**Background**

Survey crews look for pipes, cavities and old foundations under fields that they can't drive over. They need a quadcopter that carries a ground-penetrating radar of about 500 MHz low over the ground, and that two people can take out of a van and fly within minutes. A small machine shop that builds drones will make 60 a year.

**Goals**

- Hover for 22 minutes (0.37 h) with the radar, at an average draw of 1,350 W.
- Hold a steady low height over uneven ground, know its position to centimetres, and know its heading while standing still in the air.
- Let the crew take the radar off by hand and hang another payload of up to 4 kg in its place, at 3 g.
- Carry a stabilised camera under the nose on the crews' quick-release socket: 18 x 24 mm, with two M2.5 holes 34 mm apart.

**Constraints**

- Ready to fly with the radar, no more than 15 kg.
- Take off from a mat 1.5 m square, with all propellers inside its edges.
- Packed without tools and with the radar on, stand in a case 700 x 700 mm inside and 650 mm high.
- Keep the radar's underside at least 100 mm above flat ground, for stubble and stones.
- Survive a level landing at 1 m/s.
- Run on 44.4 V, as the crews' other aircraft do.
- Work outdoors in dust, dew and wet grass.
- The shop can't lay up composites, and the volume pays for no hardened moulds.

## Design

**What the flight asks of the rotors**

I budget 12 kg. Adding up the pieces points nearer 13.6 kg, an estimate to be weighed, so I size on that: 133 N, or 33 N a rotor in hover.

The mat limits the propellers. With 26-inch blades (650 mm) and motors 707 mm apart, the tips pass 57 mm from each other and the aircraft spans 707 + 650 = 1,357 mm. That leaves 71 mm of mat on each side. With the same gap, 28-inch blades leave 10 mm, too little for a pilot to hit. Ideal hover power is 133^1.5 / √(2 x 1.225 x 1.33 m²) = 850 W, so 1,350 W allows 63% overall efficiency. With 24-inch blades I would need 67%.

The energy is 1,350 W x 0.37 h = 500 Wh. Two six-cell 16 Ah packs in series give 44.4 V and 710 Wh, of which that is 70%.

**Direct drive**

Each motor gets 1,350 / 4 = 338 W at 3,000 rpm, at most 1.1 N m against 1.5 rated. At 4,500 rpm thrust grows to about 74 N and power to 338 x 1.5³ = 1,140 W, or 2.4 N m against a peak of 3.3. No gearbox is needed. Four motors then draw 103 A, below the 125 A fuse.

The shaft runs in two 6900 bearings. The upper one is pressed against a lip that takes the thrust, and the lower one floats on a wave spring. At 4,500 rpm a 36 g blade pulls about 0.036 x 471² x 0.14 m = 1.1 kN on its pivot post, which is 30 MPa of shear in the post's 37 mm², and 1.1 kN x 2.45 mm / 46 mm³ = about 60 MPa of bending at its foot.

**Folding past a radar box**

The case forces the arms to fold. Folding them down puts the pods about 134 mm out on each axis and 150 mm above the floor, inside the radar box. So they fold sideways by 115 degrees on upright pins and lie along the body.

The joint must be stiff. I take 126 N at the motor, 1.7 times full thrust: 126 x 0.322 m = 41 N m at the fold. A hinge pin and a latch about 26 mm apart would each carry 1.6 kN, and 0.05 mm of play there would move the motor by 0.6 mm. Instead a threaded sleeve, M33 x 1.5, works as a union nut and draws two faces together. A small steel link only guides the fold. About six turns free the sleeve, which then slides out along the tube to a stop screw.

The arm is bought carbon tube, 28 x 2 mm, bonded on a 7075 fitting. That fitting's spigot sees 126 N x 295 mm / 890 mm³ = 42 MPa where its bore widens.

**A frame of two plates**

Two laser-cut 7075 plates, 2 mm thick, stand 64 mm apart. Four milled root blocks clamp the arms between them, and two bulkheads take the legs' moments to both plates. An arm's 50 N m thus becomes about 760 N in each plate.

**Packs, payload and legs in one stack**

Two packs side by side cover 162 x 178 mm. Inside the body they would displace the electronics, so they lie on a tray under it, hung on four tubes with M4 tie rods through them. Straps hold them down, and a ledge at each end stops them sliding.

Below the tray, four posts carry an adapter plate, and four knurled screws hold the radar to it. At 3 g, 4 kg puts 30 N on each screw, 73 mm from its post: 2.2 N m over some 60 mm of 2 mm plate, or 55 MPa.

The legs lean out by 20.7 degrees, so the box hangs between them with about 6 mm to spare at the lid's edge. They are carbon tube, 18 x 3 mm. I take a 1 m/s landing as 590 N a leg, which assumes about 12 mm of give (13.6 kg x 1² / 0.0115 m, over two legs). Bending at the socket is 590 x 133 mm / 460 mm³ = 171 MPa. A brace to each rear hanger takes fore-and-aft drag. I allow 50 N at the skid, which puts about 300 N in the brace.

**A radar that sees down and nothing else**

The tub and lid are 2 mm ASA, since metal or carbon would blind the antennas. Two bow ties lie over the floor, each under its own tinned aluminium shield filled with absorber. The radar has its own battery and a wireless link, so no cable has to be unplugged when it comes off.

**Knowing height, place and heading**

Two satellite antennas 297 mm apart give heading without relying on a compass. They stand about 50 mm above the blades on masts that fold. Disc springs press each mast's clevis with 170 N, about 2 x 170 N x 0.2 x 3.5 mm = 0.24 N m of friction against 0.07 N m of weight. A radar altimeter hangs under the front right pod (right as seen from the front). The camera socket sits on four silicone dampers under the nose.

**Making sixty a year**

- Most joints that carry load are milled or turned aluminium, with bores and clamps reachable in a few set-ups.
- Most flat parts are laser-cut.
- The shell, canopy and small brackets are powder-printed PA12, which allows curved skins and bosses without a mould.
- The radar's halves are vacuum-formed over tools the shop can make. That asks for 3 degrees of draft and rounded edges.
- Carbon tubes, blades, stators, bearings, controllers and most electronics are bought.

**Wires through a moving joint**

Two supply wires and a signal lead run inside each arm. They lie in waves in the tube, as slack for the fold, and rubber liners guard them at the knuckle. The controller sits under its motor, so only three short phase wires carry motor current. The battery sockets have 7 mm pins for red and 6 mm for black, so neither plug fits the other's socket.

**Building and servicing**

Blocks, bulkheads, leg sockets and power board go on the bottom plate, then the shell. Each arm is finished on the bench, pushed in, dowelled and clamped. The top plate closes the frame. Legs, masts, tray, packs and radar follow, then canopy and propellers. In service four screws free the canopy, and four free a pod's cover with its controller, on the front right pod once the altimeter is off.

**Check against the brief**

- Hover of 22 minutes at 1,350 W: not shown yet. The packs hold enough, 710 Wh against 500, but the draw rests on the 63%, which a drive must prove on a thrust stand before release.
- Height, position and heading: to be tested.
- Payload: the radar comes off by hand, with four knurled screws. 4 kg is met at 3 g, with 55 MPa in a plate that yields at about 240, if it hangs centred under the plate. Even without deducting the radar's mass, full thrust is 296 / 173 = 1.7 times the weight. Hover time will be shorter than with the radar.
- Camera socket: met, 18 x 24 mm with M2.5 holes 34 mm apart. The camera has 113 mm of height above the radar's lid, but only 62 mm above the tray, whose front edge lies 14 mm behind the socket's middle; both are to be checked against its drawing.
- Flying within minutes: to be timed with two people.
- Mass of 15 kg: open until weighed. The estimated 13.6 kg leaves 1.4 kg, and the camera isn't in it.
- Mat: met, 1,357 mm.
- Case: met for the folded arms, about 630 x 590 x 575 mm. The altimeter, not the pods, sets the 630. The masts stay up in it, since the folded arms lie in their way; how folded blades lie past them is to be tried.
- Ground clearance: met, 125 mm.
- Landing: to be tested. Each socket grips 50 mm of its leg. The moment of 590 x 133 mm = 78 N m makes a shear force of 1.5 x 78 N m / 50 mm = 2.34 kN in the grip, and 2 x 2.34 kN / 141 mm² = 33 MPa of lengthwise shear in the carbon. A 25 mm grip would put an estimated 70 MPa there, about all it bears. The socket's heel sees an estimated 330 MPa, and 7075 yields at some 480. All this needs the 12 mm of give: the leg itself bends only about 3 mm, and below 8 mm in all the heel yields. Feet and skids can add only 2.75 mm before the fittings that join skids and legs meet flat ground. What the frame adds must be worked out before release, and taller, softer feet fitted if it's too little. A landing on one end of one skid isn't covered; legs and braces must be worked out for it before release, since a broken leg tips turning blades into the ground.
- 44.4 V: met.
- Dust and damp: to be tested. Foam, O-rings and mesh are provided, but the two battery lead openings and the camera lead's in the floor gape round their leads. They need split foam plugs, which the model lacks.

One more weakness: the arm's first bending mode is estimated at 61 Hz. Hover is at 50 Hz, but full thrust is at 75 Hz, so the rotors pass through it. With 4 kg, hover itself can reach 50 x √(173 / 133) = 57 Hz, where a shaking arm could crack in flight. Before release the arm must be stiffened to about 70 Hz, which takes (70 / 61)² = 1.3 times the stiffness and a larger tube and joint, at some weight and folded width. It can't go much higher, since two blades beat at 2 x 50 = 100 Hz in hover and slower without the radar; hard climbs still cross 70 Hz, so the first arm must be measured and run there. The model has neither the stiffer arms nor legs and braces for a landing on one skid's end yet: it still has the 28 mm arm tube with its present joint.

design.py (build123d, millimetres) builds the pieces and their assembly, and ends with product, the parts list, where each made piece names the folder of its shop programs. Its other words: bodies: what moves as one, the first standing still; joins: how the copies of a body hold; joints: a tree, each at 0 in the pose drawn; stops: copies that meet at the end of a range; cables: drawn only; order: each copy with the way it comes from, and how far; show: about six seconds of the product at work; yearly: how many are made in a year; spec: the ratings, loads, sizes and flows of such a product; drives: what moves each axis; tools: tool points with their payload; balances: it walks, flies, swims or balances; tolerances: datums, sizes and fits that matter, by piece. Part 1 of 4:

FILE: design.py
"""Survey quadcopter with a ground radar: four folding arms, four direct drives, two packs on a hanging tray."""

import functools
import math
from collections import namedtuple

from build123d import *



# ---- Layout. An arm's frame has X along the arm, and z = 0 on the tube's axis.
MOTOR_R = 500
ARM_Z = 460
ARM_ANGLES = (315, 45, 135, 225)  # front right, rear right, rear left, front left
ROTOR_ANGLES = (87, 89, 87, 89)  # blades against their arm, at rest
ROTOR_HANDS = (1, -1, 1, -1)  # 1 turns anticlockwise from above; neighbours have blades of opposite hands, so that their torques cancel
CLEAR = {2: 2.4, 2.5: 2.9, 3: 3.4, 4: 4.5, 5: 5.5}  # clearance holes
PITCH = {2: 0.4, 2.5: 0.45, 3: 0.5, 4: 0.7, 5: 0.8}
PILOT = 2.3  # for tapping screws 2.9
BREAK = 0.3  # lead-in chamfers
GLUE_GAP, CLAMP_GAP = 0.2, 0.1  # on the diameter of a drawn tube, in a bonded and in a slit seat
WASHER_T, WAVE_GAP = 0.5, 0.7  # a plain or wave washer's thickness, and the room in which a wave washer presses

# ---- Centre frame
PLATE_T, PLATE_CORNER = 2, 5
FLOOR_Z = 415  # top of the bottom plate
DECK_Z = 479  # underside of the top plate
PLATE_X, PLATE_Y, PLATE_R, TOP_PLATE_Y = 100, 118, 116, 106  # to the side, the nose and the corner
END_WINDOW_Y, END_WINDOW, SIDE_WINDOW_X, SIDE_WINDOW = 74, (72, 40), 47, (28, 70)  # in the top plate
AIR_SLOTS, AIR_PITCH, AIR_SLOT, AIR_MESH = 5, 12, (60, 5), (64, 70, 0.3)
BLOCK_R, BLOCK_T = 103, 20
BLOCK_FOOT, BLOCK_HEAD = (5, 22.5), 16  # screws in its feet and its head
BLOCK_HALF, BLOCK_WAIST, BLOCK_TOE, BLOCK_ARCH = 20.5, (18, -12), (27, 14), (8, -20)  # half widths, and heights
BLOCK_LUG, BLOCK_CLAMP, ROOT_PIN = (28.5, -13), (5, 23.5), (4, 8)  # the lug beside its slit, the clamp screws, the dowel
BULKHEAD_X, BULKHEAD_T, BULKHEAD_WINDOW = (68, 88), 10, (12, 26)
SHELL_SCREW = (18, 111)
LEAD_SLOT, LEAD_SLOT_SIZE, GROMMET_T = (57, 28), (30, 18), 1.5  # battery leads
GIMBAL_LEAD, GIMBAL_LEAD_D = (27, -103.5), 8

# ---- Electronics
BOARD_SIZE, BOARD_SCREW, BOARD_T, BOARD_LIFT = (92, 96), (41, 43), 1.6, 8
OUTLET, OUTLET_H = (27, 40), 22  # arm outlets on the power board
INLET = (38, 12)  # battery leads on the power board
AUX = {"computer": (-12.5, -42), "radio": (-3.5, -42), "autopilot": (10, -42)}  # its low-voltage sockets
POLE_PITCH, POLE_HOLE, BOARD_HOLE = 7.2, 4.5, 3.2  # XT60 pins; M3
COMPUTER, COMPUTER_Y, RADIO, RADIO_Y, UNIT_SCREW, PORT_H = (66, 46, 24), -78, (64, 44, 18), 78, 25, 4
RTK, RTK_AT, RTK_SCREW, RTK_PORT_Y = (30, 54, 12), (-46, 20), 18, 30
FUSE, FUSE_Y, FUSE_SCREW = (64, 20, 15), 21, 27  # under the top plate
FC, FC_PAD, FC_PORT = (44, 90, 22), 3, (24, 48)

# ---- Body shell and canopy
BODY_X, BODY_Y, BODY_R = 117.5, 145, 141
WALL = 2
CHINE_Z, CHINE_IN = 431, 14.5  # where the belly starts, and how far it draws in
ROOF_Z, ROOF_DROP, ROOF_FALL = 514.5, 27, 13  # the crown, and its fall to the nose and to the flank
STRIP_H, STRIP_END, STRIP_MIDDLE = 2.5, (58, 160), 70.5
REAR_RIB = ((69, 122), (88, 70), (108, 38), (115, 56), (96, 88))  # tip, inner flank, two corners, outer flank
BOSS_D, BOSS_H = 50, 6
ROOT_CORD, ROOT_GROOVE = 2.5, (3.4, 2)  # O-ring in each boss
CANOPY_T, CANOPY_GAP, CANOPY_FOAM = 2.2, 1.75, 2.5  # the seam holds a foam strip
CANOPY_SCREW = (45, 489)  # y and z, in the flanks
CAMERA_Z, CAMERA_SCREW, CAMERA_Y, CAMERA_SEAT, CAMERA_D, BEZEL = 450, 14.5, -145.5, 5, 13, (38, 18, 2)
NOSE_SCREW, NOSE_Y, NOSE_EYE = 48.5, -139, 4
TAIL_Z, TAIL_Y, TAIL_LENS, TAIL_FLANGE = 460, 146, (29, 16, 5.5), 3
SMA_X, SMA_Y = 27, 124

# ---- Arm fold
FOLD_R, FOLD_ANGLE = 178, 115  # a folded arm lies along the flank, and its pod clears the next arm, open or folded
ROOT_D = 33
ROOT_SPIGOT, ROOT_BORE, FOLD_BORE = 29, 24, 16
LOCK_PITCH, LOCK_THREAD, LOCK_RELIEF, LOCK_TRAVEL = 1.5, (-14, -3.9), 3, 36  # M33 x 1.5
KNUCKLE_D, KNUCKLE_L, NOSE_L, SWING_RELIEF = 31.2, 21, 3, 1
SPIGOT_L, SPIGOT_BORE = 59, 18  # bonded in the tube
SLEEVE_D, SLEEVE_X, SLEEVE_BORE = 37.5, (-13, 21.5), 31.25
FLANGE_STEP, TAIL_D, TAIL_END, TAIL_BORE = (36, 24), 31, 34, 28.3  # the sleeve's flange and its tail on the tube
SLEEVE_RINGS, RING_W, RING_H = (-10, -6, 17), 1, 0.4
CATCH_X, CATCH_D, CATCH_L = 3, 4, 5
FLUTES, FLUTE_D, FLUTE_H, FLUTE_L = 12, 3, 0.4, 8  # the catches click into them
PIN_D, PIN_L, PIN_Y, PIN_X = 4, 16, 10.5, (-6, 11)
LINK_W, LINK_T, LINK_END, LINK_PLAY, LINK_FLOAT = 8, 7, -10, 0.06, 0.4
WIRE_MOUTH = (4, 12)  # length and width of the fitting's slot where the wires cross it
LINER_L, LINER_T = 12, 0.8
TUBE_D, TUBE_WALL, TUBE_HOLE_R, TUBE_HOLE = 28, 2, 355, 8
SLACK_R, SLACK_PITCH, SLACK_H = 262, 21, 7  # waves of the wires in the tube

# ---- Drive pod; its origin is where the motor's axis crosses the arm's
POD_D, POD_Z = 75, (-9, 9.5)
POD_ROOM, POD_DECK, ROOM_CORNER, LEAD_BORE = 66.6, 3, 4.5, 12
PHASE_HOLE, PHASE_Y, PHASE_WIRE, PHASE_PITCH = 12, 26.5, 3, 3.4  # thin-walled 14 AWG
BULLET_Y, BULLET_PITCH = (-21, -13), 5.5  # sockets for 3.5 mm bullets on the controller
SPRING_SEAT, DECK_HOLE = (22.2, 1.5), 16  # under the lower bearing
SOCKET_D, SOCKET_X, SOCKET_SEAT = 36, (-80, -38.5), -42
BAND_X, SOCKET_FLATS, LOCATOR_X = -66, (-16.3, 17), (-61, -48)  # behind the band at its mouth the socket is flat below and on top
RIB_Y, RIB_Z, RIB_FILLET, LUG_Y, LUG_X = 19.5, (-7, 5), 5.5, 23.5, -62
CLAMP_X, CLAMP_Y, SPOT_D, SLIT, SLIT_X, SAW_D = (-75.5, -67), 20, 6, 1.2, -58, 40
COVER_Z, COVER_FLAT = -14, 67
COVER_FLOOR, COVER_RECESS, COVER_SCREW_R = 3, 49, 29
SEAL_D, SEAL_CORD, SEAL_GROOVE = 69, 1.5, (2.1, 1.15)
FIN_X, FIN_W, FIN_H = (8, 12, 16, 20, 24), 2, 1.2
ESC_SCREW, ESC_D, ESC_H, ESC_SUPPLY_X = 12, 47, 7, -21
LENS_X, LENS_Y, LENS_Z = (-45, -17), 13, -24
LAMP_X, LAMP_SIZE, LAMP_SCREW, LAMP_PAD, LAMP_HOLE = -26.5, (15, 22), 8, (-3, 1.8), 2.3  # the lamp board
LAMP_LEAD_D, LAMP_WIRE, SOLDER_ROOM = 7, 1.2, 2

# ---- Motor: 24 slots, 28 poles
BASE_D, BASE_FLANGE, POST_D, BASE_H, BASE_SCREW_R = 40, 5.5, 28, 21.5, 17
BEARING = (10, 22, 6)  # 6900
BEARING_SPAN, BEARING_LIP, BEARING_PRESS, BEARING_SLIP = 20.5, 19.5, 0.01, 0.02
STATOR_D, STATOR_H, SLOTS, POLES = 64, 15, 24, 28
BELL_Z, BELL_TOP, BELL_BORE, MAGNET_Z = (10, 39.2), 2.2, 72, (14, 31)
VENTS, VENT_Z, VENT_H, VENT_SAW, VENT_R = 12, 34, 2.5, 16, 42.2
FLANGE_D, FLANGE_T, SPIGOT_H, SHOULDER_D, SHAFT_END, SHAFT_WASHER = 26, 4.5, 5.5, 13, 0.8, 2

# ---- Propeller, 26 inch
HUB_T, HUB_W, HUB_GAP, HUB_SCREW, HUB_POST, HUB_SINK, CAP_BORE = 4, 22, 5.7, 7, 5.4, 1.9, 8
PIVOT_X, PIVOT_D, BLADE_ROOT, BLADE_T, BLADE_WASHER, BLADE_FOLD = 22, 8, 20, 3.9, 0.5, 104
BLADE_Z = BELL_Z[1] + HUB_T + BLADE_WASHER + BLADE_T / 2
# along the blade, leading edge, trailing edge, thickness, pitch angle
BLADE_ROWS = [(11, 9.5, -9.5, 3.7, 0), (22, 10.5, -11.5, 4, 3), (50, 12, -24, 4.2, 10), (82, 13, -41, 4, 12), (150, 12, -33, 3.2, 10),
              (220, 9.5, -24, 2.4, 8), (282, 6, -16, 1.7, 6.5), (296, 1, -14, 1.3, 6), (303, -7, -13, 0.9, 6)]

# ---- Masts
MAST_PIVOT, MAST_LEAN, MAST_D, MAST_WALL, MAST_L, MAST_TAIL = (126.5, 470), 14, 10, 1.5, 88, 4
MAST_SCREW_Z, MAST_LEAD, MAST_LEAD_D, CLEVIS_W, CLEVIS_BACK, MAST_SPRING = (455, 479.5), 19, 5, 16, 3, 1.4
ANTENNA_X, ANTENNA_Z, ANTENNA_D, ANTENNA_SCREW, CUP_D, CUP_T = 148.5, 562, 58, 10, 27, 2.5

# ---- Landing gear
SKID_X, SKID_Z, SKID_L, LEG_LEAN = 257, 14, 424, 20.7
LEG_D = 18
LEG_WALL, SKID_WALL = 3, 1.5
LEG_MOUTH, LEG_GRIP = 377, 50  # from the skid up the leg, and the length in the socket
LEG_SOCKET_W, LEG_LUG_W, LEG_LUG_U, LEG_SCREW_U, LEG_SCREW_S, LEG_SLIT, LEG_FOOT_T = 24, 12, (11.5, 20.5), 16, (10, 48), 1.5, 8
LEG_HEEL_T, LEG_HEEL_X, LEG_HEEL_BORE = 13, (76, 82), 10  # behind the hanger the foot ramps down to a heel, in which the outer screw is sunk
LEVER_HUB, LEVER_L = 11, 12  # the handle swings clear of the socket's cheek
TEE_D, TEE_L, TEE_H, TEE_SCREW, TEE_EAR = 22.5, 60, 34, (13.5, 28), 7
TEE_RIB, TEE_SLIT = 6, 17  # half the gussets' thickness, and the height at which the slit ends
FOOT_D, FOOT_L = 28, 26
BRACE_D, BRACE_WALL, BRACE_TOP, BRACE_ON_LEG, BRACE_SEAT = 10, 1, (101, 79, 403), 245, 14
SHOE_OFFSET, SHOE_SCREW, SEAT_WALL, RIVET_D, RIVET_HEAD, RIVET_THREAD = 17, (13, -10), 1.8, 5, (6, 0.5), (5, 10)
BRACE_BOSS, HOLDER_SCREW = 10.5, (-12.8, 395)  # the holder's screws: into the brace, and across its slit

# ---- Tray and packs
HANGER_D, HANGER_WALL, HANGER_COLLAR, HANGER_SEAT = 16, 1, 3, 8
HANGER_X = (BLOCK_R + BLOCK_FOOT[0] + BLOCK_FOOT[1]) / math.sqrt(2)
HANGER_Y = (BLOCK_R + BLOCK_FOOT[0] - BLOCK_FOOT[1]) / math.sqrt(2)
TIE_L, NUT_ROOM = 140, (12, 6.5)
CORNER_W, CORNER_Z, CORNER_SPIGOT, CORNER_SCREW = 18, (283, 305), 26, 13
RAIL_W, RAIL_WALL, RAIL_Z = 12, 1, 295
TRAY_Z, TRAY_X, TRAY_Y = RAIL_Z + RAIL_W / 2, 82.5, (-160, 125)
TRAY_SLOT_X, TRAY_SLOT_W = (6.5, 26, 38.5), 7.5
TRAY_SLOT_ROWS = ((-129, 34), (-90, 26), (-32, 36), (32, 36), (88, 26), (113, 14))  # y and length
PAD, PAD_T, PAD_X = (30, 170), 4, (18, 62)
PACK, PACK_X, PACK_Y = (80, 178, 56), 41, 13
PACK_Z = TRAY_Z + PLATE_T + PAD_T
PACK_STOP, STOP_PLAY = (160, 7, 8), 1  # a ledge across each end of the packs, and its gap to them
STRAP_Y, STRAP_W, STRAP_T = 28, 20, 1.2
PLUG_X, PLUG_Y, PLUG_Z, PLUG_L, SOCKET_L = 72, 76, (399, 381), 32, 12
SOCKET_NECK, SADDLE_L, SADDLE_GAP, SOCKET_CAP_T = 12, 10, 0.8, 6
RED_PIN, BLACK_PIN = 7, 6  # AS150 and XT150: neither plug goes into the other's socket

# ---- Nose mount
MOUNT_Y, MOUNT_Z, MOUNT_SIZE, STRUT_D = -174, 365, (78, 58, 5), 7
KNEE, CHIN_BAR = (27, -122), (62, 21, 4)
DAMPER, DAMPER_H, GIMBAL_T, GIMBAL_SCREW, GIMBAL_SOCKET = (23, 18), 12, 3, 17, (18, 24)
MOUNT_SCREW = (24.5, -26.2)  # for a guard or a lamp

# ---- Altimeter, in the product's axes from the front right motor
ALTIMETER_AT, ALTIMETER, ALTIMETER_GLAND = (-57, -11, -71), (94, 52, 10), 19
ALTIMETER_TAPS = [(-40, -20), (-40, 21), (22, 18)]
BRACKET_PAD = ((-16, -31), (13, -31), (19, -10), (19, 17), (-6, 17), (-16, 7))
BRACKET_PAD_T, BRACKET_T, BRACKET_STRUT = 4.5, 2.5, (4.6, 14)
BRACKET_AIR, BRACKET_FEET, STUD_H = 3, ((-11, -24), (11, -24), (-4, 13), (15, -7)), 5  # the pad stands off the cover
STRUT_ENDS = (((-10, -23), (-39, 8)), ((5, -23), (0, -14)), ((0, 8), (35, 14)))  # under the pod, and on the altimeter

# ---- Ground radar
BOX, BOX_CORNER, BOX_DRAFT, BOX_WALL = (311, 436), 26, 3, 2
BOX_Z, FLANGE_Z, LID_Z, TUB_EDGE, LID_EDGE = 125, 189, 252, 6, 5
GASKET, GASKET_GAP, PILLAR, PILLAR_D, PILLAR_COLLAR = (8, 6), 4, (130, 196), 14, (26, 3)
FLANGE_W, FLANGE_LIP, LID_RIM = 18, 3, 3
TUB_BOSS, TUB_HOLE = (24, 3), 7.5  # each tub screw lies flush in a hole, and bears on a boss inside
DOME_D, DOME_H = 66, 17
PANEL_X, PANEL_Y, PANEL_Z, PANEL_SLOPE = 111, 171, 280, 28
PANEL_HOLES = {"socket": (-36, 25, 22), "button": (-70, 27, 14), "lamp": (-69, 11, 5), "vent": (69, 29, 12)}  # x, down the slope, bore
PANEL_DEPTH = {"socket": 12, "button": 20, "lamp": 9, "vent": 10}
KNOB, ADAPTER_Z = (125, 97), 254
POST_X, RADAR_POST_D = 62, 8
SHIELD, SHIELD_T, SHIELD_FOOT, SHIELD_R, SHIELD_LEAD, SHIELD_LEAD_D = (250, 180), 0.6, 12, 1, 30, 6  # one box over each antenna
WING, WING_T, WING_Y, WING_GAP, RESISTOR_Y = (105, 130), 0.3, 93, 6, 58
ABSORBER, ABSORBER_WINDOW = (206, 176, 50), ((-22, 22), (-16, 40))
RADAR_HEAD, HEAD_SCREW, PATCH = (36, 24, 11), 12, (35, 35, 8)
RADAR_UNIT, RADAR_UNIT_Y, RADAR_SCREW, RADAR_PACK, RADAR_PACK_Y = (120, 80, 22), 46, (50, 30), (74, 68, 20), -46

UP, DOWN = (0, 0, 1), (0, 0, -1)
SIDES = (1, -1)
CORNERS = [(1, 1), (-1, 1), (-1, -1), (1, -1)]
FROM_BASE = (Align.CENTER, Align.CENTER, Align.MIN)

# A hole: d is the thread's size where tap (its depth) is given; sink is a countersink's diameter.
Drilled = namedtuple("Drilled", "at along d depth tap sink ream", defaults=(0, 0, False))


def polar(r, angle):
    return r * math.cos(math.radians(angle)), r * math.sin(math.radians(angle))


def aim(at, way):
    """A place whose z axis points along way."""
    return Plane(at, z_dir=way).location


def rod(a, b, d):
    a, b = Vector(a), Vector(b)
    return Solid.make_cylinder(d / 2, (b - a).length, Plane(a, z_dir=b - a))


def slab(x, y, z):
    """A block between two limits on each axis."""
    return Solid.make_box(x[1] - x[0], y[1] - y[0], z[1] - z[0], Plane((x[0], y[0], z[0])))


def outline(points, plane=Plane.XY):
    face = Face(Wire.make_polygon(points))
    return plane * (face if face.normal_at().Z > 0 else -face)


def about_z(*points):
    """Half a section, (radius, z), to revolve about Z."""
    return outline(points, Plane.XZ)


def about_x(*points):
    """Half a section, (radius, x), to revolve about X."""
    return outline([(x, r) for r, x in points])


def drill(holes):
    """Takes the holes out of the part that is being built; a tapped hole's core runs on to its depth, and ends in the drill's point."""
    for h in holes:
        core = (h.d - PITCH[h.d] if h.tap else h.d) / 2
        points = [(0, 0), (h.sink / 2, 0), (h.d / 2, (h.sink - h.d) / 2)] if h.sink else [(0, 0), (h.d / 2, 0)]
        points += [(h.d / 2, h.tap), (core, h.tap)] if 0 < h.tap < h.depth else []
        points += [(h.d / 2 if h.tap >= h.depth else core, h.depth), (0, h.depth + 0.6 * core)]
        add(aim(h.at, h.along) * Solid.revolve(about_z(*points), 360, Axis.Z), mode=Mode.SUBTRACT)


def cut(*shapes):
    add(list(shapes), mode=Mode.SUBTRACT)


def tube(d, wall, length):
    with BuildPart() as part:
        with BuildSketch():
            Circle(d / 2)
            Circle(d / 2 - wall, mode=Mode.SUBTRACT)
        extrude(amount=length)
    return part.part


def mirrored(shape):
    with BuildPart() as part:
        add(shape.mirror(Plane.YZ))
    return part.part


# ======== Centre frame

def round_arms(points):
    """Points of an arm's frame, at all four arms, in plan."""
    return [tuple(Vector(x, y).rotate(Axis.Z, a))[:2] for a in ARM_ANGLES for x, y in points]


def mirrored_xy(x, y):
    return [(i * x, j * y) for i, j in CORNERS]


def octagon(x, y, r):
    """A plan that reaches x to the side, y to the nose and r to each arm."""
    s = r * math.sqrt(2)
    return [(x, s - x), (s - y, y), (y - s, y), (-x, s - x), (-x, x - s), (y - s, -y), (s - y, -y), (x, x - s)]


FOOT_HOLES = round_arms([(BLOCK_R + x, y) for x, y in mirrored_xy(*BLOCK_FOOT)])
FOOT_SCREWS = [(x, y) for x, y in FOOT_HOLES if abs(x) < abs(y)]  # a hanger's tie rod holds the other foot
HEAD_SCREWS = round_arms([(BLOCK_R, i * BLOCK_HEAD) for i in SIDES])
ROOT_SCREWS = round_arms([(BLOCK_R + i * BLOCK_CLAMP[0], BLOCK_CLAMP[1]) for i in SIDES])
HANGERS = mirrored_xy(HANGER_X, HANGER_Y)
BULKHEAD_SCREWS = [(i * x, 0) for i in SIDES for x in BULKHEAD_X]
UNIT_SCREWS = [(i * UNIT_SCREW, y) for y in (COMPUTER_Y, RADIO_Y) for i in SIDES]
RTK_SCREWS = [(RTK_AT[0], RTK_AT[1] + i * RTK_SCREW) for i in SIDES]
FUSE_SCREWS = [(i * FUSE_SCREW, FUSE_Y) for i in SIDES]
LEAD_SLOTS = [(i * LEAD_SLOT[0], LEAD_SLOT[1]) for i in SIDES]
STANDOFF_HOLES = [Drilled((x, y, PLATE_T), DOWN, 4.2, PLATE_T + 1) for x, y in mirrored_xy(*BOARD_SCREW)]


def make_bottom_plate():
    with BuildPart() as part:
        with BuildSketch() as plan:
            Polygon(*octagon(PLATE_X, PLATE_Y, PLATE_R), align=None)
            fillet(plan.vertices(), PLATE_CORNER)
            with Locations(*FOOT_SCREWS, *HANGERS):
                Circle(CLEAR[4] / 2, mode=Mode.SUBTRACT)
            with Locations(*BULKHEAD_SCREWS):
                Circle(CLEAR[5] / 2, mode=Mode.SUBTRACT)
            with Locations(*mirrored_xy(*SHELL_SCREW), *UNIT_SCREWS):
                Circle(CLEAR[3] / 2, mode=Mode.SUBTRACT)
            with Locations(*LEAD_SLOTS):
                SlotOverall(*LEAD_SLOT_SIZE, rotation=90, mode=Mode.SUBTRACT)
            with Locations(GIMBAL_LEAD):
                Circle(GIMBAL_LEAD_D / 2, mode=Mode.SUBTRACT)
            with GridLocations(AIR_PITCH, 0, AIR_SLOTS, 1):  # air for the power board
                SlotOverall(*AIR_SLOT, rotation=90, mode=Mode.SUBTRACT)
        extrude(amount=PLATE_T)
        drill(STANDOFF_HOLES)
    return part.part


def make_top_plate():
    with BuildPart() as part:
        with BuildSketch() as plan:
            Polygon(*octagon(PLATE_X, TOP_PLATE_Y, PLATE_R), align=None)
            fillet(plan.vertices(), PLATE_CORNER)
            with Locations(*HEAD_SCREWS, *BULKHEAD_SCREWS):
                Circle(CLEAR[4] / 2, mode=Mode.SUBTRACT)
            with Locations(*ROOT_SCREWS):  # their heads
                Circle(3.9, mode=Mode.SUBTRACT)
            with Locations(*RTK_SCREWS, *FUSE_SCREWS):
                Circle(CLEAR[3] / 2, mode=Mode.SUBTRACT)
            with GridLocations(0, 2 * END_WINDOW_Y, 1, 2):  # cables, and fingers to the plugs
                RectangleRounded(*END_WINDOW, 10, mode=Mode.SUBTRACT)
            with Locations((SIDE_WINDOW_X, 0)):  # the fuse holder comes out here
                RectangleRounded(*SIDE_WINDOW, 10, mode=Mode.SUBTRACT)
        extrude(amount=PLATE_T)
    return part.part


BLOCK_Z = (FLOOR_Z - ARM_Z, DECK_Z - ARM_Z)
BLOCK_HOLES = ([Drilled((x, y, BLOCK_Z[0]), UP, 4, 11, 8.5) for x, y in mirrored_xy(*BLOCK_FOOT)]
               + [Drilled((0, i * BLOCK_HEAD, BLOCK_Z[1]), DOWN, 4, 10, 7.5) for i in SIDES]
               + [Drilled((0, 0, BLOCK_Z[1]), DOWN, ROOT_PIN[0] + 0.02, 7, ream=True)]
               + [Drilled((i * BLOCK_CLAMP[0], BLOCK_CLAMP[1], BLOCK_Z[1]), DOWN, CLEAR[4], BLOCK_Z[1] - 0.7) for i in SIDES]
               + [Drilled((i * BLOCK_CLAMP[0], BLOCK_CLAMP[1], -SLIT / 2), DOWN, 4, 15, 15) for i in SIDES])


@functools.cache
def block_face():
    low, high = BLOCK_Z
    (toe, knee), (lug, under) = BLOCK_TOE, BLOCK_LUG
    foot = [BLOCK_ARCH, (BLOCK_WAIST[0], low + knee - 2), (BLOCK_WAIST[0], low), (toe, low), (toe, low + knee)]
    plain = [*foot, BLOCK_WAIST, (BLOCK_HALF, 2), (BLOCK_HALF, high)]
    with BuildSketch(mode=Mode.PRIVATE) as face:
        Polygon(*foot, (BLOCK_WAIST[0], under - 8), (BLOCK_WAIST[0], under), (lug, under), (lug, high), *[(-y, z) for y, z in reversed(plain)], align=None)
        fillet([v for v in face.vertices() if low < v.Y < high and v.X < lug], 5)
    return face.sketch.face()


def make_root_block():
    """Stands between the plates on two feet; two screws draw its slit shut on the arm root, which a dowel clocks and keeps."""
    with BuildPart() as part:
        extrude(Plane.YZ * block_face(), BLOCK_T / 2, both=True)
        cut(rod((-BLOCK_T, 0, 0), (BLOCK_T, 0, 0), ROOT_SPIGOT), slab((-BLOCK_T, BLOCK_T), (0, BLOCK_LUG[0]), (-SLIT / 2, SLIT / 2)))
        drill(BLOCK_HOLES)
    return part.part


BULKHEAD_H = DECK_Z - FLOOR_Z
BULKHEAD_HALF = (BULKHEAD_X[1] - BULKHEAD_X[0]) / 2
BULKHEAD_HOLES = [Drilled((i * BULKHEAD_HALF, j * BULKHEAD_H / 2, BULKHEAD_T / 2), (0, -j, 0), *size) for j, size in ((1, (4, 11.5, 9)), (-1, (5, 14.5, 12))) for i in SIDES]


def make_bulkhead():
    """Takes a leg's moment to both plates."""
    with BuildPart() as part:
        with BuildSketch():
            RectangleRounded(2 * BULKHEAD_HALF + BULKHEAD_T, BULKHEAD_H, 1)
            RectangleRounded(*BULKHEAD_WINDOW, 5, mode=Mode.SUBTRACT)
        extrude(amount=BULKHEAD_T)
        drill(BULKHEAD_HOLES)
    return part.part


# ======== Body shell and canopy; z is the height above the floor

@functools.cache
def body_plan(inset):
    """Straight flanks, a flat at each arm, a round nose and tail."""
    x, y, r = BODY_X - inset, BODY_Y - inset, BODY_R - inset
    flank, cheek = r * math.sqrt(2) - x, ((r - BOSS_D / 2) / math.sqrt(2), (r + BOSS_D / 2) / math.sqrt(2))
    with BuildSketch(mode=Mode.PRIVATE) as plan:
        with BuildLine():
            for i in SIDES:
                Polyline((i * cheek[0], -cheek[1]), (i * x, -flank), (i * x, flank), (i * cheek[0], cheek[1]))
                ThreePointArc((-cheek[0], i * cheek[1]), (0, i * y), (cheek[0], i * cheek[1]))
        make_face()
        fillet([v for v in plan.vertices() if abs(v.X) > x - 1], 10)
    return plan.sketch.face()


def roof_height(x, y):
    return ROOF_Z - ROOF_DROP * abs(y / BODY_Y) ** 2.8 - ROOF_FALL * abs(x / BODY_X) ** 5


@functools.cache
def roof_layer(low, high):
    """The layer between two heights over the roof's crown."""
    sections = []
    for y in range(-156, 157, 26):
        skins = [[Vector(x, y, roof_height(x, y) + lift) for x in range(-126, 127, 18)] for lift in (low, high)]
        sections.append(Wire([*(Edge.make_spline(s) for s in skins), *(Edge.make_line(skins[0][k], skins[1][k]) for k in (0, -1))]))
    return Solid.make_loft(sections)


def upright(face, low=470, high=530):
    return Compound([Solid.extrude(Pos(0, 0, low) * f, (0, 0, high - low)) for f in face.faces()])


def tail_outline(grow):
    width, height = TAIL_LENS[0] + grow, TAIL_LENS[1] + grow
    return [(width / 2, 0), (width / 2 - height / 3, height / 2), (height / 3 - width / 2, height / 2),
            (-width / 2, 0), (height / 3 - width / 2, -height / 2), (width / 2 - height / 3, -height / 2)]


ROOT_SEAL_R = BODY_R + 1.5


def make_body_shell():
    with BuildPart() as part:
        loft([Pos(0, 0, FLOOR_Z) * body_plan(CHINE_IN), Pos(0, 0, CHINE_Z) * body_plan(0)], ruled=True)
        add(upright(body_plan(0), CHINE_Z, ROOF_Z))
        cut(roof_layer(-CANOPY_T - CANOPY_GAP, 60))
        extrude(outline([(-128, FLOOR_Z), (-135, FLOOR_Z), (-141, CHINE_Z - 1), (-128, CHINE_Z - 1)], Plane.YZ), 30, both=True)  # chin
        add(slab((-18, 18), (125, 141), (FLOOR_Z + 3, CHINE_Z - 1)))  # raised panel under the tail lamp
        loft([Pos(0, 0, FLOOR_Z + 2.5) * body_plan(CHINE_IN + 0.5), Pos(0, 0, CHINE_Z + 1) * body_plan(WALL)], ruled=True, mode=Mode.SUBTRACT)
        cut(upright(body_plan(WALL), CHINE_Z + 1, ROOF_Z))
        cut(upright(outline(octagon(PLATE_X + 0.4, TOP_PLATE_Y - 2, PLATE_R + 0.4)), FLOOR_Z - 1, FLOOR_Z + 6))
        for angle in ARM_ANGLES:  # a ring round each arm root
            ring = about_x((0, BODY_R - 4), (BOSS_D / 2 - 1, BODY_R - 4), (BOSS_D / 2, BODY_R - 1), (BOSS_D / 2 - 0.5, BODY_R + 3),
                           (BOSS_D / 2 - 3, BODY_R + BOSS_H), (0, BODY_R + BOSS_H))
            place = Rot(0, 0, angle) * Pos(0, 0, ARM_Z)
            add(place * Solid.revolve(ring, 360, Axis.X))
            cut(place * rod((BODY_R - 5, 0, 0), (BODY_R + 10, 0, 0), ROOT_D + 0.8),
                place * rod((ROOT_SEAL_R - ROOT_GROOVE[0] / 2, 0, 0), (ROOT_SEAL_R + ROOT_GROOVE[0] / 2, 0, 0), ROOT_D + 2 * ROOT_GROOVE[1]))
        for x, y in mirrored_xy(*SHELL_SCREW):
            add(rod((x, y, FLOOR_Z), (x, y, FLOOR_Z + 12), 8))
            drill([Drilled((x, y, FLOOR_Z), UP, PILOT, 13)])
        cut(rod((*GIMBAL_LEAD, FLOOR_Z - 1), (*GIMBAL_LEAD, FLOOR_Z + 5), GIMBAL_LEAD_D))
        with BuildSketch(Plane.XZ.offset(-CAMERA_Y)):  # seat of the pilot camera
            with Locations((0, CAMERA_Z)):
                SlotOverall(40, 21)
        extrude(amount=-CAMERA_SEAT)
        drill([Drilled((x, CAMERA_Y, CAMERA_Z), (0, 1, 0), d, 6) for x, d in ((0, CAMERA_D), (CAMERA_SCREW, CLEAR[2.5]), (-CAMERA_SCREW, CLEAR[2.5]))])
        extrude(outline(tail_outline(6), Plane.XZ.offset(-TAIL_Y - 0.5)).moved(Pos(0, 0, TAIL_Z)), 5)  # frame of the tail lamp
        extrude(outline(tail_outline(0.4), Plane.XZ.offset(-TAIL_Y - 1)).moved(Pos(0, 0, TAIL_Z)), 8, mode=Mode.SUBTRACT)
        for i in SIDES:
            add(rod((i * NOSE_SCREW, NOSE_Y, CAMERA_Z), (i * NOSE_SCREW, NOSE_Y + 11, CAMERA_Z), 9))
            add(rod((i * SMA_X, SMA_Y, FLOOR_Z), (i * SMA_X, SMA_Y, FLOOR_Z + 4), 10))
            rib = [(BODY_X - 9, CHINE_Z - 8), (BODY_X - 1, CHINE_Z + 1), (BODY_X - 1, MAST_SCREW_Z[1] + 4), (BODY_X - 9, MAST_SCREW_Z[1] + 4)]
            extrude(outline([(i * x, z) for x, z in rib], Plane.XZ), 3.75, both=True)  # behind the mast's foot
            drill([Drilled((i * NOSE_SCREW, NOSE_Y, CAMERA_Z), (0, 1, 0), PILOT, 12), Drilled((i * SMA_X, SMA_Y, FLOOR_Z), UP, 6.5, 5),
                   Drilled((i * BODY_X, 0, MAST_PIVOT[1] + MAST_LEAD), (-i, 0, 0), MAST_LEAD_D, 4),
                   *[Drilled((i * BODY_X, 0, z), (-i, 0, 0), PILOT, 10) for z in MAST_SCREW_Z],
                   *[Drilled((i * BODY_X, j * CANOPY_SCREW[0], CANOPY_SCREW[1]), (-i, 0, 0), CLEAR[3], 3) for j in SIDES]])
    return part.part


def raised_plan(inset):
    """The canopy's centre strip, and a swept rib over each rear corner."""
    x, y = STRIP_END[0] - inset, STRIP_END[1]
    with BuildSketch(mode=Mode.PRIVATE) as plan:
        with BuildLine():
            for i in SIDES:
                ThreePointArc((i * x, -y), (i * (STRIP_MIDDLE - inset), 0), (i * x, y))
                Line((-x, i * y), (x, i * y))
        make_face()
        if not inset:
            for i in SIDES:
                tip, inner, first, second, outer = [(i * u, v) for u, v in REAR_RIB]
                with BuildLine():
                    ThreePointArc(tip, inner, first)
                    Line(first, second)
                    ThreePointArc(second, outer, tip)
                make_face()
    return plan.sketch


def make_canopy():
    with BuildPart() as part:
        whole, hollow = upright(body_plan(0)), upright(raised_plan(WALL)) & upright(body_plan(5))
        add(roof_layer(-CANOPY_T, 0) & whole)
        add(roof_layer(-1, STRIP_H) & (upright(raised_plan(0)) & upright(body_plan(0.4))))
        cut(roof_layer(-3, 0.4) & hollow)
        add(roof_layer(2, STRIP_H + 0.7) & (upright(body_plan(1)) & slab((-1.5, 1.5), (-160, 160), (470, 530))))  # ridge
        add(roof_layer(-7, -1.5) & (upright(body_plan(WALL + 0.3)) - upright(body_plan(4))))  # lip inside the shell
        for i, j in CORNERS:
            tab = Pos(i * (BODY_X - WALL - 4.2), j * CANOPY_SCREW[0], 0) * slab((-4, 4), (-5, 5), (CANOPY_SCREW[1] - 4.5, 520))
            add(tab - roof_layer(-1.2, 60))
            drill([Drilled((i * (BODY_X - WALL), j * CANOPY_SCREW[0], CANOPY_SCREW[1]), (-i, 0, 0), 4, 9)])
    return part.part


def make_canopy_gasket():
    """A foam strip on the shell's rim, drawn at its free height."""
    rim = -CANOPY_T - CANOPY_GAP
    with BuildPart() as part:
        add(roof_layer(rim, rim + CANOPY_FOAM) & (upright(body_plan(0.05)) - upright(body_plan(WALL))))
    return part.part


def make_camera_bezel():
    with BuildPart() as part:
        with BuildSketch():
            Ellipse(BEZEL[0] / 2, BEZEL[1] / 2)
            Circle(CAMERA_D / 2, mode=Mode.SUBTRACT)
            with GridLocations(2 * CAMERA_SCREW, 0, 2, 1):
                Circle(CLEAR[2.5] / 2, mode=Mode.SUBTRACT)
        extrude(amount=BEZEL[2])
    return part.part


def make_tail_lens():
    """Its flange lies inside the shell and carries the lamp board."""
    with BuildPart() as part:
        extrude(outline(tail_outline(0)), TAIL_LENS[2])
        extrude(outline(tail_outline(5)), -TAIL_FLANGE)
        extrude(outline(tail_outline(-4)).moved(Pos(0, 0, -TAIL_FLANGE)), 6.5, mode=Mode.SUBTRACT)
        for i in SIDES:
            add(rod((i * LAMP_SCREW, 0, -TAIL_FLANGE), (i * LAMP_SCREW, 0, 4), 5))
            drill([Drilled((i * LAMP_SCREW, 0, -TAIL_FLANGE), UP, 1.7, 6)])
    return part.part


# ======== Masts; the origin is the pivot

MAST_WAY = Vector(0, 0, 1).rotate(Axis.Y, MAST_LEAN)
MAST_BACK = BODY_X - MAST_PIVOT[0]
MAST_HOLES = [Drilled((0, MAST_D / 2, MAST_TAIL), (0, -1, 0), 3.2, MAST_D + 1), Drilled((-MAST_D / 2, 0, MAST_TAIL + MAST_LEAD), (1, 0, 0), MAST_LEAD_D, 3)]


def make_mast_foot():
    """A clevis whose back and floor stop the mast; the pivot screw's disc springs keep its cheeks pressed on the tube."""
    with BuildPart() as part:
        with BuildSketch(Plane.XZ) as side:
            Polygon((MAST_BACK, -10), (5, -10), (7.5, -6), (8, 5), (4, 9), (MAST_BACK, 9), align=None)
            fillet([v for v in side.vertices() if v.X > 0], 2)
        extrude(amount=CLEVIS_W / 2, both=True)
        low, high = (z - MAST_PIVOT[1] for z in MAST_SCREW_Z)
        add([slab((MAST_BACK, MAST_BACK + CLEVIS_BACK), (-6, 6), (low - 5, -9)), slab((MAST_BACK, -1), (-MAST_D / 2, MAST_D / 2), (8, high + 5))])
        cut(rod((MAST_BACK + CLEVIS_BACK, 0, high), (10, 0, high), 6))  # the upper screw lies behind the mast
        cut(Rot(0, MAST_LEAN, 0) * slab((-MAST_D / 2, 20), (-MAST_D / 2, MAST_D / 2), (-MAST_D / 2, 20)), rod((0, -MAST_D / 2, 0), (0, MAST_D / 2, 0), 13.6))
        drill([Drilled((0, CLEVIS_W / 2, 0), (0, -1, 0), 3.2, CLEVIS_W + 1),
               *[Drilled((MAST_BACK + CLEVIS_BACK, 0, z - MAST_PIVOT[1]), (-1, 0, 0), CLEAR[3], 4) for z in MAST_SCREW_Z]])
    return part.part


def make_mast():
    with BuildPart() as part:
        add(tube(MAST_D, MAST_WALL, MAST_L + MAST_TAIL))
        drill(MAST_HOLES)
    return part.part


def make_antenna_cup():
    """Sets the antenna level on the leaning mast; the origin is the middle of its top."""
    top = Vector(MAST_PIVOT[0] - ANTENNA_X, 0, MAST_PIVOT[1] - ANTENNA_Z) + MAST_WAY * MAST_L
    with BuildPart() as part:
        revolve(about_z((0, 0), (CUP_D / 2, 0), (CUP_D / 2, -CUP_T), (0, -CUP_T)), Axis.Z)
        neck = [Face(Wire.make_circle(r, Plane(at, x_dir=Vector(0, 1, 0), z_dir=way))) for r, at, way in
                ((6.3, top - MAST_WAY * 13, MAST_WAY), (6.3, top - MAST_WAY * 5, MAST_WAY), (7.4, (0, 0, -CUP_T), UP))]
        loft(neck, ruled=True)
        for i in SIDES:  # gussets
            extrude(outline([(i * 5, -2), (i * 11.5, -2), (i * 5 - 1.2, -11)], Plane.XZ), 1.5, both=True)
        cut(rod(top, top - MAST_WAY * 15, MAST_D + GLUE_GAP), rod(top - MAST_WAY, top + MAST_WAY * 9, 6))
        drill([Drilled((0, i * ANTENNA_SCREW, 0), DOWN, CLEAR[2.5], 3) for i in SIDES])
    return part.part


# ======== Arm fold: the sleeve is a union nut. Its flange lies behind the fitting's shoulder, and its thread draws the fitting's face onto the root's

ROOT_END = BLOCK_R - BLOCK_T / 2 - FOLD_R
ROOT_SHOULDER = ROOT_END + BLOCK_T
ROOT_STEP = -24
ROOT_FIT = ROOT_SPIGOT - 0.02
ROOT_RELIEF = (LOCK_THREAD[0] - LOCK_RELIEF, 30.8)
ROOT_NOSE = [(KNUCKLE_D / 2 - BREAK, 0), (KNUCKLE_D / 2, -BREAK), (KNUCKLE_D / 2, -NOSE_L), (ROOT_D / 2, LOCK_THREAD[1])]
ROOT_TAIL = [(ROOT_FIT / 2 - 0.6, ROOT_END), (ROOT_FIT / 2, ROOT_END + 0.6), (ROOT_FIT / 2, ROOT_SHOULDER), (ROOT_D / 2 - 0.6, ROOT_SHOULDER), (ROOT_D / 2, ROOT_SHOULDER + 1.5)]
ROOT_HOLES = [Drilled((PIN_X[0], PIN_Y, 16), DOWN, PIN_D + 0.02, 32, ream=True)]
ROOT_KEYWAY = (BLOCK_R - FOLD_R, ROOT_PIN[0] + 1, ROOT_PIN[0] + 0.04)  # place, length, width
LINK_Z, ROOT_SLOT, FITTING_SLOT = -WAVE_GAP / 2, LINK_T + 0.1, LINK_T + WAVE_GAP
OVERFOLD = math.radians(180 - FOLD_ANGLE)
SLOT_FLOOR = PIN_X[1] + (KNUCKLE_D / 2 - PIN_Y) / math.tan(OVERFOLD) + LINK_W / 2 / math.sin(OVERFOLD)  # its edge stops the folded arm on the link


def make_arm_root():
    (relief, groove), (key_x, *key) = ROOT_RELIEF, ROOT_KEYWAY
    with BuildPart() as part:
        revolve(about_x(*ROOT_TAIL, (ROOT_D / 2, relief), (groove / 2, relief), (groove / 2, LOCK_THREAD[0]), (ROOT_D / 2, LOCK_THREAD[0]), *ROOT_NOSE[::-1],
                        (FOLD_BORE / 2, 0), (FOLD_BORE / 2, ROOT_STEP + 0.3 * (ROOT_BORE - FOLD_BORE)), (ROOT_BORE / 2, ROOT_STEP), (ROOT_BORE / 2, ROOT_END)), Axis.X)
        cut(slab((LINK_END, 1), (0, 20), (LINK_Z - ROOT_SLOT / 2, LINK_Z + ROOT_SLOT / 2)))
        with BuildSketch():
            with Locations((key_x, 0)):
                SlotOverall(*key)
        extrude(amount=ROOT_D, mode=Mode.SUBTRACT)
        drill(ROOT_HOLES)
    return part.part


FITTING_END, SPIGOT_R = KNUCKLE_L + SPIGOT_L, (TUBE_D - 2 * TUBE_WALL - GLUE_GAP) / 2
FITTING_OUTSIDE = [(SPIGOT_R - 0.6, FITTING_END), (SPIGOT_R, FITTING_END - 0.6), (SPIGOT_R, KNUCKLE_L), (KNUCKLE_D / 2 - BREAK, KNUCKLE_L), (KNUCKLE_D / 2, KNUCKLE_L - BREAK)]
FITTING_STEP = KNUCKLE_L + 6
STOP_X = TAIL_END + LOCK_TRAVEL + 2.25  # the head of a screw through tube and spigot stops the sleeve
FITTING_HOLES = [Drilled((PIN_X[1], PIN_Y, 16), DOWN, PIN_D + 0.02, 32, ream=True), Drilled((STOP_X, 0, -SPIGOT_R), UP, 2.5, 5, 5)]
FLUTE_SPOTS = [polar((KNUCKLE_D + FLUTE_D) / 2 - FLUTE_H, 360 * (k + 0.5) / FLUTES) for k in range(1, FLUTES - 1)]


def make_arm_fitting():
    length, width = WIRE_MOUTH
    with BuildPart() as part:
        revolve(about_x((KNUCKLE_D / 2 - BREAK, 0), (KNUCKLE_D / 2, BREAK), *FITTING_OUTSIDE[::-1], (SPIGOT_BORE / 2, FITTING_END), (SPIGOT_BORE / 2, FITTING_STEP),
                        (FOLD_BORE / 2, FITTING_STEP - 0.3 * (SPIGOT_BORE - FOLD_BORE)), (FOLD_BORE / 2, 0)), Axis.X)
        cut(slab((-1, SLOT_FLOOR), (0, 20), (-FITTING_SLOT / 2, FITTING_SLOT / 2)), slab((-1, length), (0, 20), (-width / 2, width / 2)))
        cut(slab((-1, SWING_RELIEF), (PIN_Y, 20), (-20, 20)))  # room to swing
        cut(*[rod((-1, y, z), (FLUTE_L, y, z), FLUTE_D) for y, z in FLUTE_SPOTS])
        drill(FITTING_HOLES)
    return part.part


SLEEVE_RELIEF = (0.5 - NOSE_L - LOCK_RELIEF, 0.5 - NOSE_L, ROOT_D + 0.4)  # from, to, diameter
SLEEVE_INSIDE = [(SLEEVE_BORE / 2, SLEEVE_RELIEF[1]), (SLEEVE_BORE / 2, KNUCKLE_L), (TAIL_BORE / 2, KNUCKLE_L), (TAIL_BORE / 2, TAIL_END)]
SLEEVE_TAIL = [(TAIL_D / 2 - BREAK, TAIL_END), (TAIL_D / 2, TAIL_END - BREAK), (TAIL_D / 2, FLANGE_STEP[1]), (FLANGE_STEP[0] / 2, FLANGE_STEP[1]),
               (FLANGE_STEP[0] / 2, SLEEVE_X[1]), (SLEEVE_D / 2 - BREAK, SLEEVE_X[1]), (SLEEVE_D / 2, SLEEVE_X[1] - BREAK)]
SLEEVE_HOLES = [Drilled((CATCH_X, i * SLEEVE_D / 2, 0), (0, -i, 0), CATCH_D, 5, 5) for i in SIDES]


def make_lock_sleeve():
    """Six turns free it from the root; then it slides out along the tube. Two ball catches keep it from working loose."""
    mouth, r, (start, end, relief) = SLEEVE_X[0], SLEEVE_D / 2, SLEEVE_RELIEF
    with BuildPart() as part:
        revolve(about_x((ROOT_D / 2, mouth), (r - BREAK, mouth), (r, mouth + BREAK), *SLEEVE_TAIL[::-1], *SLEEVE_INSIDE[::-1],
                        (relief / 2, end), (relief / 2, start), (ROOT_D / 2, start)), Axis.X)
        for x in SLEEVE_RINGS:  # grip rings
            revolve(about_x((r - RING_H, x - RING_W), (r + 1, x - RING_W), (r + 1, x), (r - RING_H, x)), Axis.X, mode=Mode.SUBTRACT)
        drill(SLEEVE_HOLES)
    return part.part


LINK_HOLES = [Drilled((PIN_X[0], 0, LINK_T), DOWN, PIN_D + 0.02, LINK_T + 1, ream=True)]
LINK_EYE = (PIN_D + LINK_PLAY + 2 * LINK_FLOAT, PIN_D + LINK_PLAY)


def make_fold_link():
    """Pinned and bonded in the root. The fitting swings on its round end, whose eye is long, so that the pin never keeps the faces apart;
    a wave washer presses the fitting's cheek against it, which clocks the arm and holds it folded."""
    with BuildPart() as part:
        with BuildSketch():
            with Locations((PIN_X[1], 0)):
                Circle(LINK_W / 2)
                Rectangle(PIN_X[1] - LINK_END - 0.1, LINK_W, align=(Align.MAX, Align.CENTER))
                SlotOverall(*LINK_EYE, mode=Mode.SUBTRACT)
        extrude(amount=LINK_T)
        drill(LINK_HOLES)
    return part.part


TUBE_START = FOLD_R + KNUCKLE_L
TUBE_L = MOTOR_R + SOCKET_SEAT - TUBE_START
TUBE_HOLES = [Drilled((TUBE_D / 2, 0, TUBE_HOLE_R - TUBE_START), (-1, 0, 0), TUBE_HOLE, 4),  # a drain, or the altimeter's lead
              Drilled((TUBE_D / 2, 0, STOP_X - KNUCKLE_L), (-1, 0, 0), 2.6, 4),
              *[Drilled((-TUBE_D / 2, 0, MOTOR_R + x - TUBE_START), (1, 0, 0), d, 4) for x, d in zip(LOCATOR_X, (3.05, CLEAR[3]))]]


def make_arm_tube():
    """It is bonded to its fitting in a jig that holds the pod's holes parallel to the hinge."""
    with BuildPart() as part:
        add(tube(TUBE_D, TUBE_WALL, TUBE_L))
        drill(TUBE_HOLES)
    return part.part


# ======== Drive pod

COVER_SCREWS = [polar(COVER_SCREW_R, 45 + 90 * k) for k in range(4)]
BASE_SCREWS = [polar(BASE_SCREW_R, 45 + 90 * k) for k in range(4)]
CLAMP_SCREWS = [(x, i * CLAMP_Y) for x in CLAMP_X for i in SIDES]
SOCKET_BORE = TUBE_D + CLAMP_GAP
SAW_Y = TUBE_D / 2 - 1 + SAW_D / 2
LUG_GAP_X = (sum(CLAMP_X) - SLIT) / 2  # a saw cut parts the two screws' lugs
POD_HOLES = ([Drilled((x, y, POD_Z[0]), UP, 3, 9, 7) for x, y in COVER_SCREWS]
             + [Drilled((x, y, POD_Z[1]), DOWN, CLEAR[3], POD_DECK + 1) for x, y in BASE_SCREWS]
             + [Drilled((0, PHASE_Y, POD_Z[1]), DOWN, PHASE_HOLE, POD_DECK + 1)]
             + [Drilled((x, 0, SOCKET_FLATS[1]), DOWN, 3, 5, 5) for x in LOCATOR_X]
             + [Drilled((x, y, RIB_Z[1]), DOWN, CLEAR[3], RIB_Z[1] - 0.5) for x, y in CLAMP_SCREWS]
             + [Drilled((x, y, -SLIT / 2), DOWN, 3, 10, 10) for x, y in CLAMP_SCREWS])


@functools.cache
def pod_plan():
    with BuildSketch(mode=Mode.PRIVATE) as plan:
        Circle(POD_D / 2)
        Polygon((0, RIB_Y), (LUG_X + 4, RIB_Y), (LUG_X, LUG_Y), (SOCKET_X[0], LUG_Y), (SOCKET_X[0], -LUG_Y), (LUG_X, -LUG_Y), (LUG_X + 4, -RIB_Y), (0, -RIB_Y), align=None)
        fillet([v for v in plan.vertices() if abs(abs(v.Y) - RIB_Y) < 0.01], RIB_FILLET)
    return plan.sketch.face()


@functools.cache
def pod_room():
    """The controller's room, with a lobe for each cover screw."""
    with BuildSketch(mode=Mode.PRIVATE) as plan:
        Circle(POD_ROOM / 2)
        offset(amount=-ROOM_CORNER)
        with Locations(*COVER_SCREWS):
            Circle(4 + ROOM_CORNER, mode=Mode.SUBTRACT)
        offset(amount=ROOM_CORNER)
    return plan.sketch.face()


@functools.cache
def socket_section():
    with BuildSketch(mode=Mode.PRIVATE) as section:
        Circle(SOCKET_D / 2)
        with Locations((0, sum(RIB_Z) / 2)):
            Rectangle(2 * LUG_Y, RIB_Z[1] - RIB_Z[0])
        fillet([v for v in section.vertices() if abs(v.X) < LUG_Y - 1 and round(v.Y) in RIB_Z], RIB_FILLET)
    return section.sketch.face()

def make_pod():
    """Motor deck, controller room and tube socket in one; the socket is slit on both sides, and two screws in its top clock it on the tube."""
    with BuildPart() as part:
        extrude(Plane.YZ.offset(SOCKET_X[0]) * socket_section(), SOCKET_X[1] - SOCKET_X[0], (1, 0, 0))
        add(slab((SOCKET_X[1], POD_D), (-POD_D, POD_D), POD_Z))
        add(upright(pod_plan(), -POD_D, POD_D), mode=Mode.INTERSECT)
        cut(*[slab((BAND_X, 0), (-POD_D, POD_D), z) for z in ((-POD_D, SOCKET_FLATS[0]), (SOCKET_FLATS[1], POD_D))])
        cut(*[slab((LUG_GAP_X, LUG_GAP_X + SLIT), sorted((i * RIB_Y, i * POD_D)), (-POD_D, POD_D)) for i in SIDES])
        cut(upright(pod_room(), POD_Z[0], POD_Z[1] - POD_DECK), rod((0, 0, 0), (0, 0, POD_Z[1]), DECK_HOLE), rod((0, 0, POD_Z[1] - SPRING_SEAT[1]), (0, 0, POD_Z[1]), SPRING_SEAT[0]))
        cut(rod((SOCKET_X[0], 0, 0), (SOCKET_SEAT, 0, 0), SOCKET_BORE), rod((SOCKET_SEAT, 0, 0), (-POD_ROOM / 2 + 3, 0, 0), LEAD_BORE))
        with BuildSketch(Plane.XY.offset(-SLIT / 2)):
            with Locations(*[(SLIT_X - 20, i * SAW_Y) for i in SIDES]):
                SlotCenterToCenter(40, SAW_D)
        extrude(amount=SLIT, mode=Mode.SUBTRACT)
        cut(*[rod((x, y, RIB_Z[1]), (x, y, SOCKET_D), SPOT_D) for x, y in CLAMP_SCREWS])
        drill(POD_HOLES)
    return part.part


COVER_T = POD_Z[0] - COVER_Z
SEAL_R = (SEAL_D + SEAL_CORD) / 2
COVER_HOLES = ([Drilled((x, y, 0), UP, CLEAR[3], COVER_T + 1, sink=6.9) for x, y in COVER_SCREWS]
               + [Drilled((0, i * ESC_SCREW, 0), UP, CLEAR[3], COVER_T) for i in SIDES]
               + [Drilled((LAMP_X, i * LAMP_SCREW, 0), UP, 2, COVER_T + 1, COVER_T + 1) for i in SIDES]
               + [Drilled((LAMP_X + LAMP_PAD[0], 0, 0), UP, LAMP_LEAD_D, COVER_T + 1)])
FIN_LENGTHS = [round(2 * math.sqrt((COVER_SCREW_R - 3) ** 2 - x * x)) for x in FIN_X]


def make_pod_cover():
    """The controller's heat sink; its outer face is z = 0. Its screws are bedded in sealant, and the pod breathes through the arm tube."""
    with BuildPart() as part:
        revolve(about_z((0, 0), (COVER_FLAT / 2, 0), (POD_D / 2, COVER_T - 1), (POD_D / 2, COVER_T),
                        (COVER_RECESS / 2, COVER_T), (COVER_RECESS / 2, COVER_FLOOR), (0, COVER_FLOOR)), Axis.Z)
        with BuildSketch(Plane.XY.offset(COVER_T)):
            Circle(SEAL_R + SEAL_GROOVE[0] / 2)
            Circle(SEAL_R - SEAL_GROOVE[0] / 2, mode=Mode.SUBTRACT)
        extrude(amount=-SEAL_GROOVE[1], mode=Mode.SUBTRACT)
        with BuildSketch():
            for x, length in zip(FIN_X, FIN_LENGTHS):
                with Locations((x, 0)):
                    SlotOverall(length, FIN_W, rotation=90)
        extrude(amount=FIN_H, mode=Mode.SUBTRACT)
        drill(COVER_HOLES)
    return part.part


def make_lamp_board():
    with BuildPart() as part:
        with BuildSketch():
            RectangleRounded(*LAMP_SIZE, 1.5)
            with GridLocations(0, 2 * LAMP_SCREW, 1, 2):
                Circle(LAMP_HOLE / 2, mode=Mode.SUBTRACT)
        extrude(amount=BOARD_T)
    return part.part


def make_lamp_lens():
    """Hugs the cover and the socket; two posts hold the lamp board up against the cover."""
    with BuildPart() as part:
        add(slab(LENS_X, (-LENS_Y, LENS_Y), (LENS_Z, -10.5)))
        fillet(part.edges().filter_by(Axis.Z), 2.5)
        chamfer(part.edges().group_by(Axis.Z)[0], 0.8)
        revolve(about_z((0, COVER_Z - 0.2), (COVER_FLAT / 2 + 0.2, COVER_Z - 0.2), (POD_D / 2 + 1.5, COVER_Z + 5), (0, COVER_Z + 5)), Axis.Z, mode=Mode.SUBTRACT)
        cut(rod((SOCKET_X[0], 0, 0), (SOCKET_X[1] + 0.4, 0, 0), SOCKET_D + 0.8))
        with BuildSketch(Plane.XY.offset(LENS_Z + 1.6)):
            with Locations((LAMP_X, 0)):
                RectangleRounded(LAMP_SIZE[0] + 0.8, LAMP_SIZE[1] + 0.8, 1.5)
        extrude(amount=15, mode=Mode.SUBTRACT)
        for i in SIDES:
            add(rod((LAMP_X, i * LAMP_SCREW, LENS_Z + 1), (LAMP_X, i * LAMP_SCREW, COVER_Z - BOARD_T), 6))
            drill([Drilled((LAMP_X, i * LAMP_SCREW, LENS_Z), UP, CLEAR[2], 10)])
            cut(rod((LAMP_X, i * LAMP_SCREW, LENS_Z), (LAMP_X, i * LAMP_SCREW, LENS_Z + 2), 4.2))
    return part.part


# ======== Motor

BASE_OUTSIDE = [(POST_D / 2 - 0.5, BASE_H), (POST_D / 2 - 0.02, BASE_H - 0.5), (POST_D / 2 - 0.02, BASE_FLANGE), (BASE_D / 2, BASE_FLANGE), (BASE_D / 2, 0)]
SEAT_R = (BEARING[1] - BEARING_PRESS) / 2
SLIP_R, SEAT_Z = (BEARING[1] + BEARING_SLIP) / 2, BEARING_SPAN - BEARING[2]
BASE_INSIDE = [(SLIP_R + BREAK, 0), (SLIP_R, BREAK), (SLIP_R, SEAT_Z - 1), (SEAT_R, SEAT_Z), (SEAT_R, BEARING_SPAN), (BEARING_LIP / 2, BEARING_SPAN), (BEARING_LIP / 2, BASE_H)]
BASE_HOLES = [Drilled((x, y, 0), UP, 3, BASE_FLANGE + 1, BASE_FLANGE + 1) for x, y in BASE_SCREWS]


def make_motor_base():
    """The upper bearing is pressed against the lip, which takes the thrust; the lower one floats on a wave spring. The stator is bonded on the post."""
    with BuildPart() as part:
        revolve(about_z(*BASE_OUTSIDE, *BASE_INSIDE), Axis.Z)
        drill(BASE_HOLES)
    return part.part


SHAFT_FLANGE = BELL_Z[1] - BELL_TOP - POD_Z[1]  # top of the flange, from the deck
HUB_SCREWS = mirrored_xy(HUB_SCREW, HUB_SCREW)
SHAFT_LOW = [(BEARING[0] / 2 - BREAK, SHAFT_END), (BEARING[0] / 2, SHAFT_END + BREAK), (BEARING[0] / 2, BEARING_SPAN),
             (SHOULDER_D / 2, BEARING_SPAN), (SHOULDER_D / 2, SHAFT_FLANGE - FLANGE_T), (FLANGE_D / 2, SHAFT_FLANGE - FLANGE_T)]
SHAFT_HIGH = [(BEARING[0] / 2 - BREAK, SHAFT_FLANGE + SPIGOT_H), (BEARING[0] / 2 - 0.02, SHAFT_FLANGE + SPIGOT_H - BREAK),
              (BEARING[0] / 2 - 0.02, SHAFT_FLANGE), (FLANGE_D / 2, SHAFT_FLANGE)]
SHAFT_END_HOLE = Drilled((0, 0, SHAFT_END), UP, 4, 11, 8.5)
SHAFT_HOLES = [Drilled((x, y, SHAFT_FLANGE), DOWN, 3, FLANGE_T + 1, FLANGE_T + 1) for x, y in HUB_SCREWS]


def make_motor_shaft():
    """The hub screws pass through the bell into its flange; its spigot centres bell and hub."""
    with BuildPart() as part:
        revolve(about_z((0, SHAFT_END), *SHAFT_LOW, *SHAFT_HIGH[::-1], (0, SHAFT_FLANGE + SPIGOT_H)), Axis.Z)
        drill([SHAFT_END_HOLE, *SHAFT_HOLES])
    return part.part


SPACER = (SHOULDER_D, BEARING[0] + 0.1, BEARING_SPAN - 2 * BEARING[2])


def make_bearing_spacer():
    return tube(SPACER[0], (SPACER[0] - SPACER[1]) / 2, SPACER[2])


BELL_OUTSIDE = [(POD_D / 2 - 0.6, BELL_Z[1]), (POD_D / 2, BELL_Z[1] - 0.6), (POD_D / 2, BELL_Z[0])]
BELL_INSIDE = [(BELL_BORE / 2 + BREAK, BELL_Z[0]), (BELL_BORE / 2, BELL_Z[0] + BREAK), (BELL_BORE / 2, MAGNET_Z[1]), (BELL_BORE / 2 - 0.7, MAGNET_Z[1]),
               (BELL_BORE / 2 - 0.7, BELL_Z[1] - BELL_TOP), (BEARING[0] / 2, BELL_Z[1] - BELL_TOP), (BEARING[0] / 2, BELL_Z[1])]
BELL_HOLES = [Drilled((x, y, BELL_Z[1]), DOWN, 3.2, BELL_TOP + 1) for x, y in HUB_SCREWS]


def make_motor_bell():
    with BuildPart() as part:
        revolve(about_z(*BELL_OUTSIDE, *BELL_INSIDE), Axis.Z)
        with BuildSketch(Plane.XY.offset(VENT_Z)):
            with PolarLocations(VENT_R, VENTS):
                Circle(VENT_SAW / 2)
        extrude(amount=VENT_H, mode=Mode.SUBTRACT)
        drill(BELL_HOLES)
    return part.part


# ======== Propeller

PIVOTS = [(i * PIVOT_X, 0) for i in SIDES]
HUB_BORE = BEARING[0]
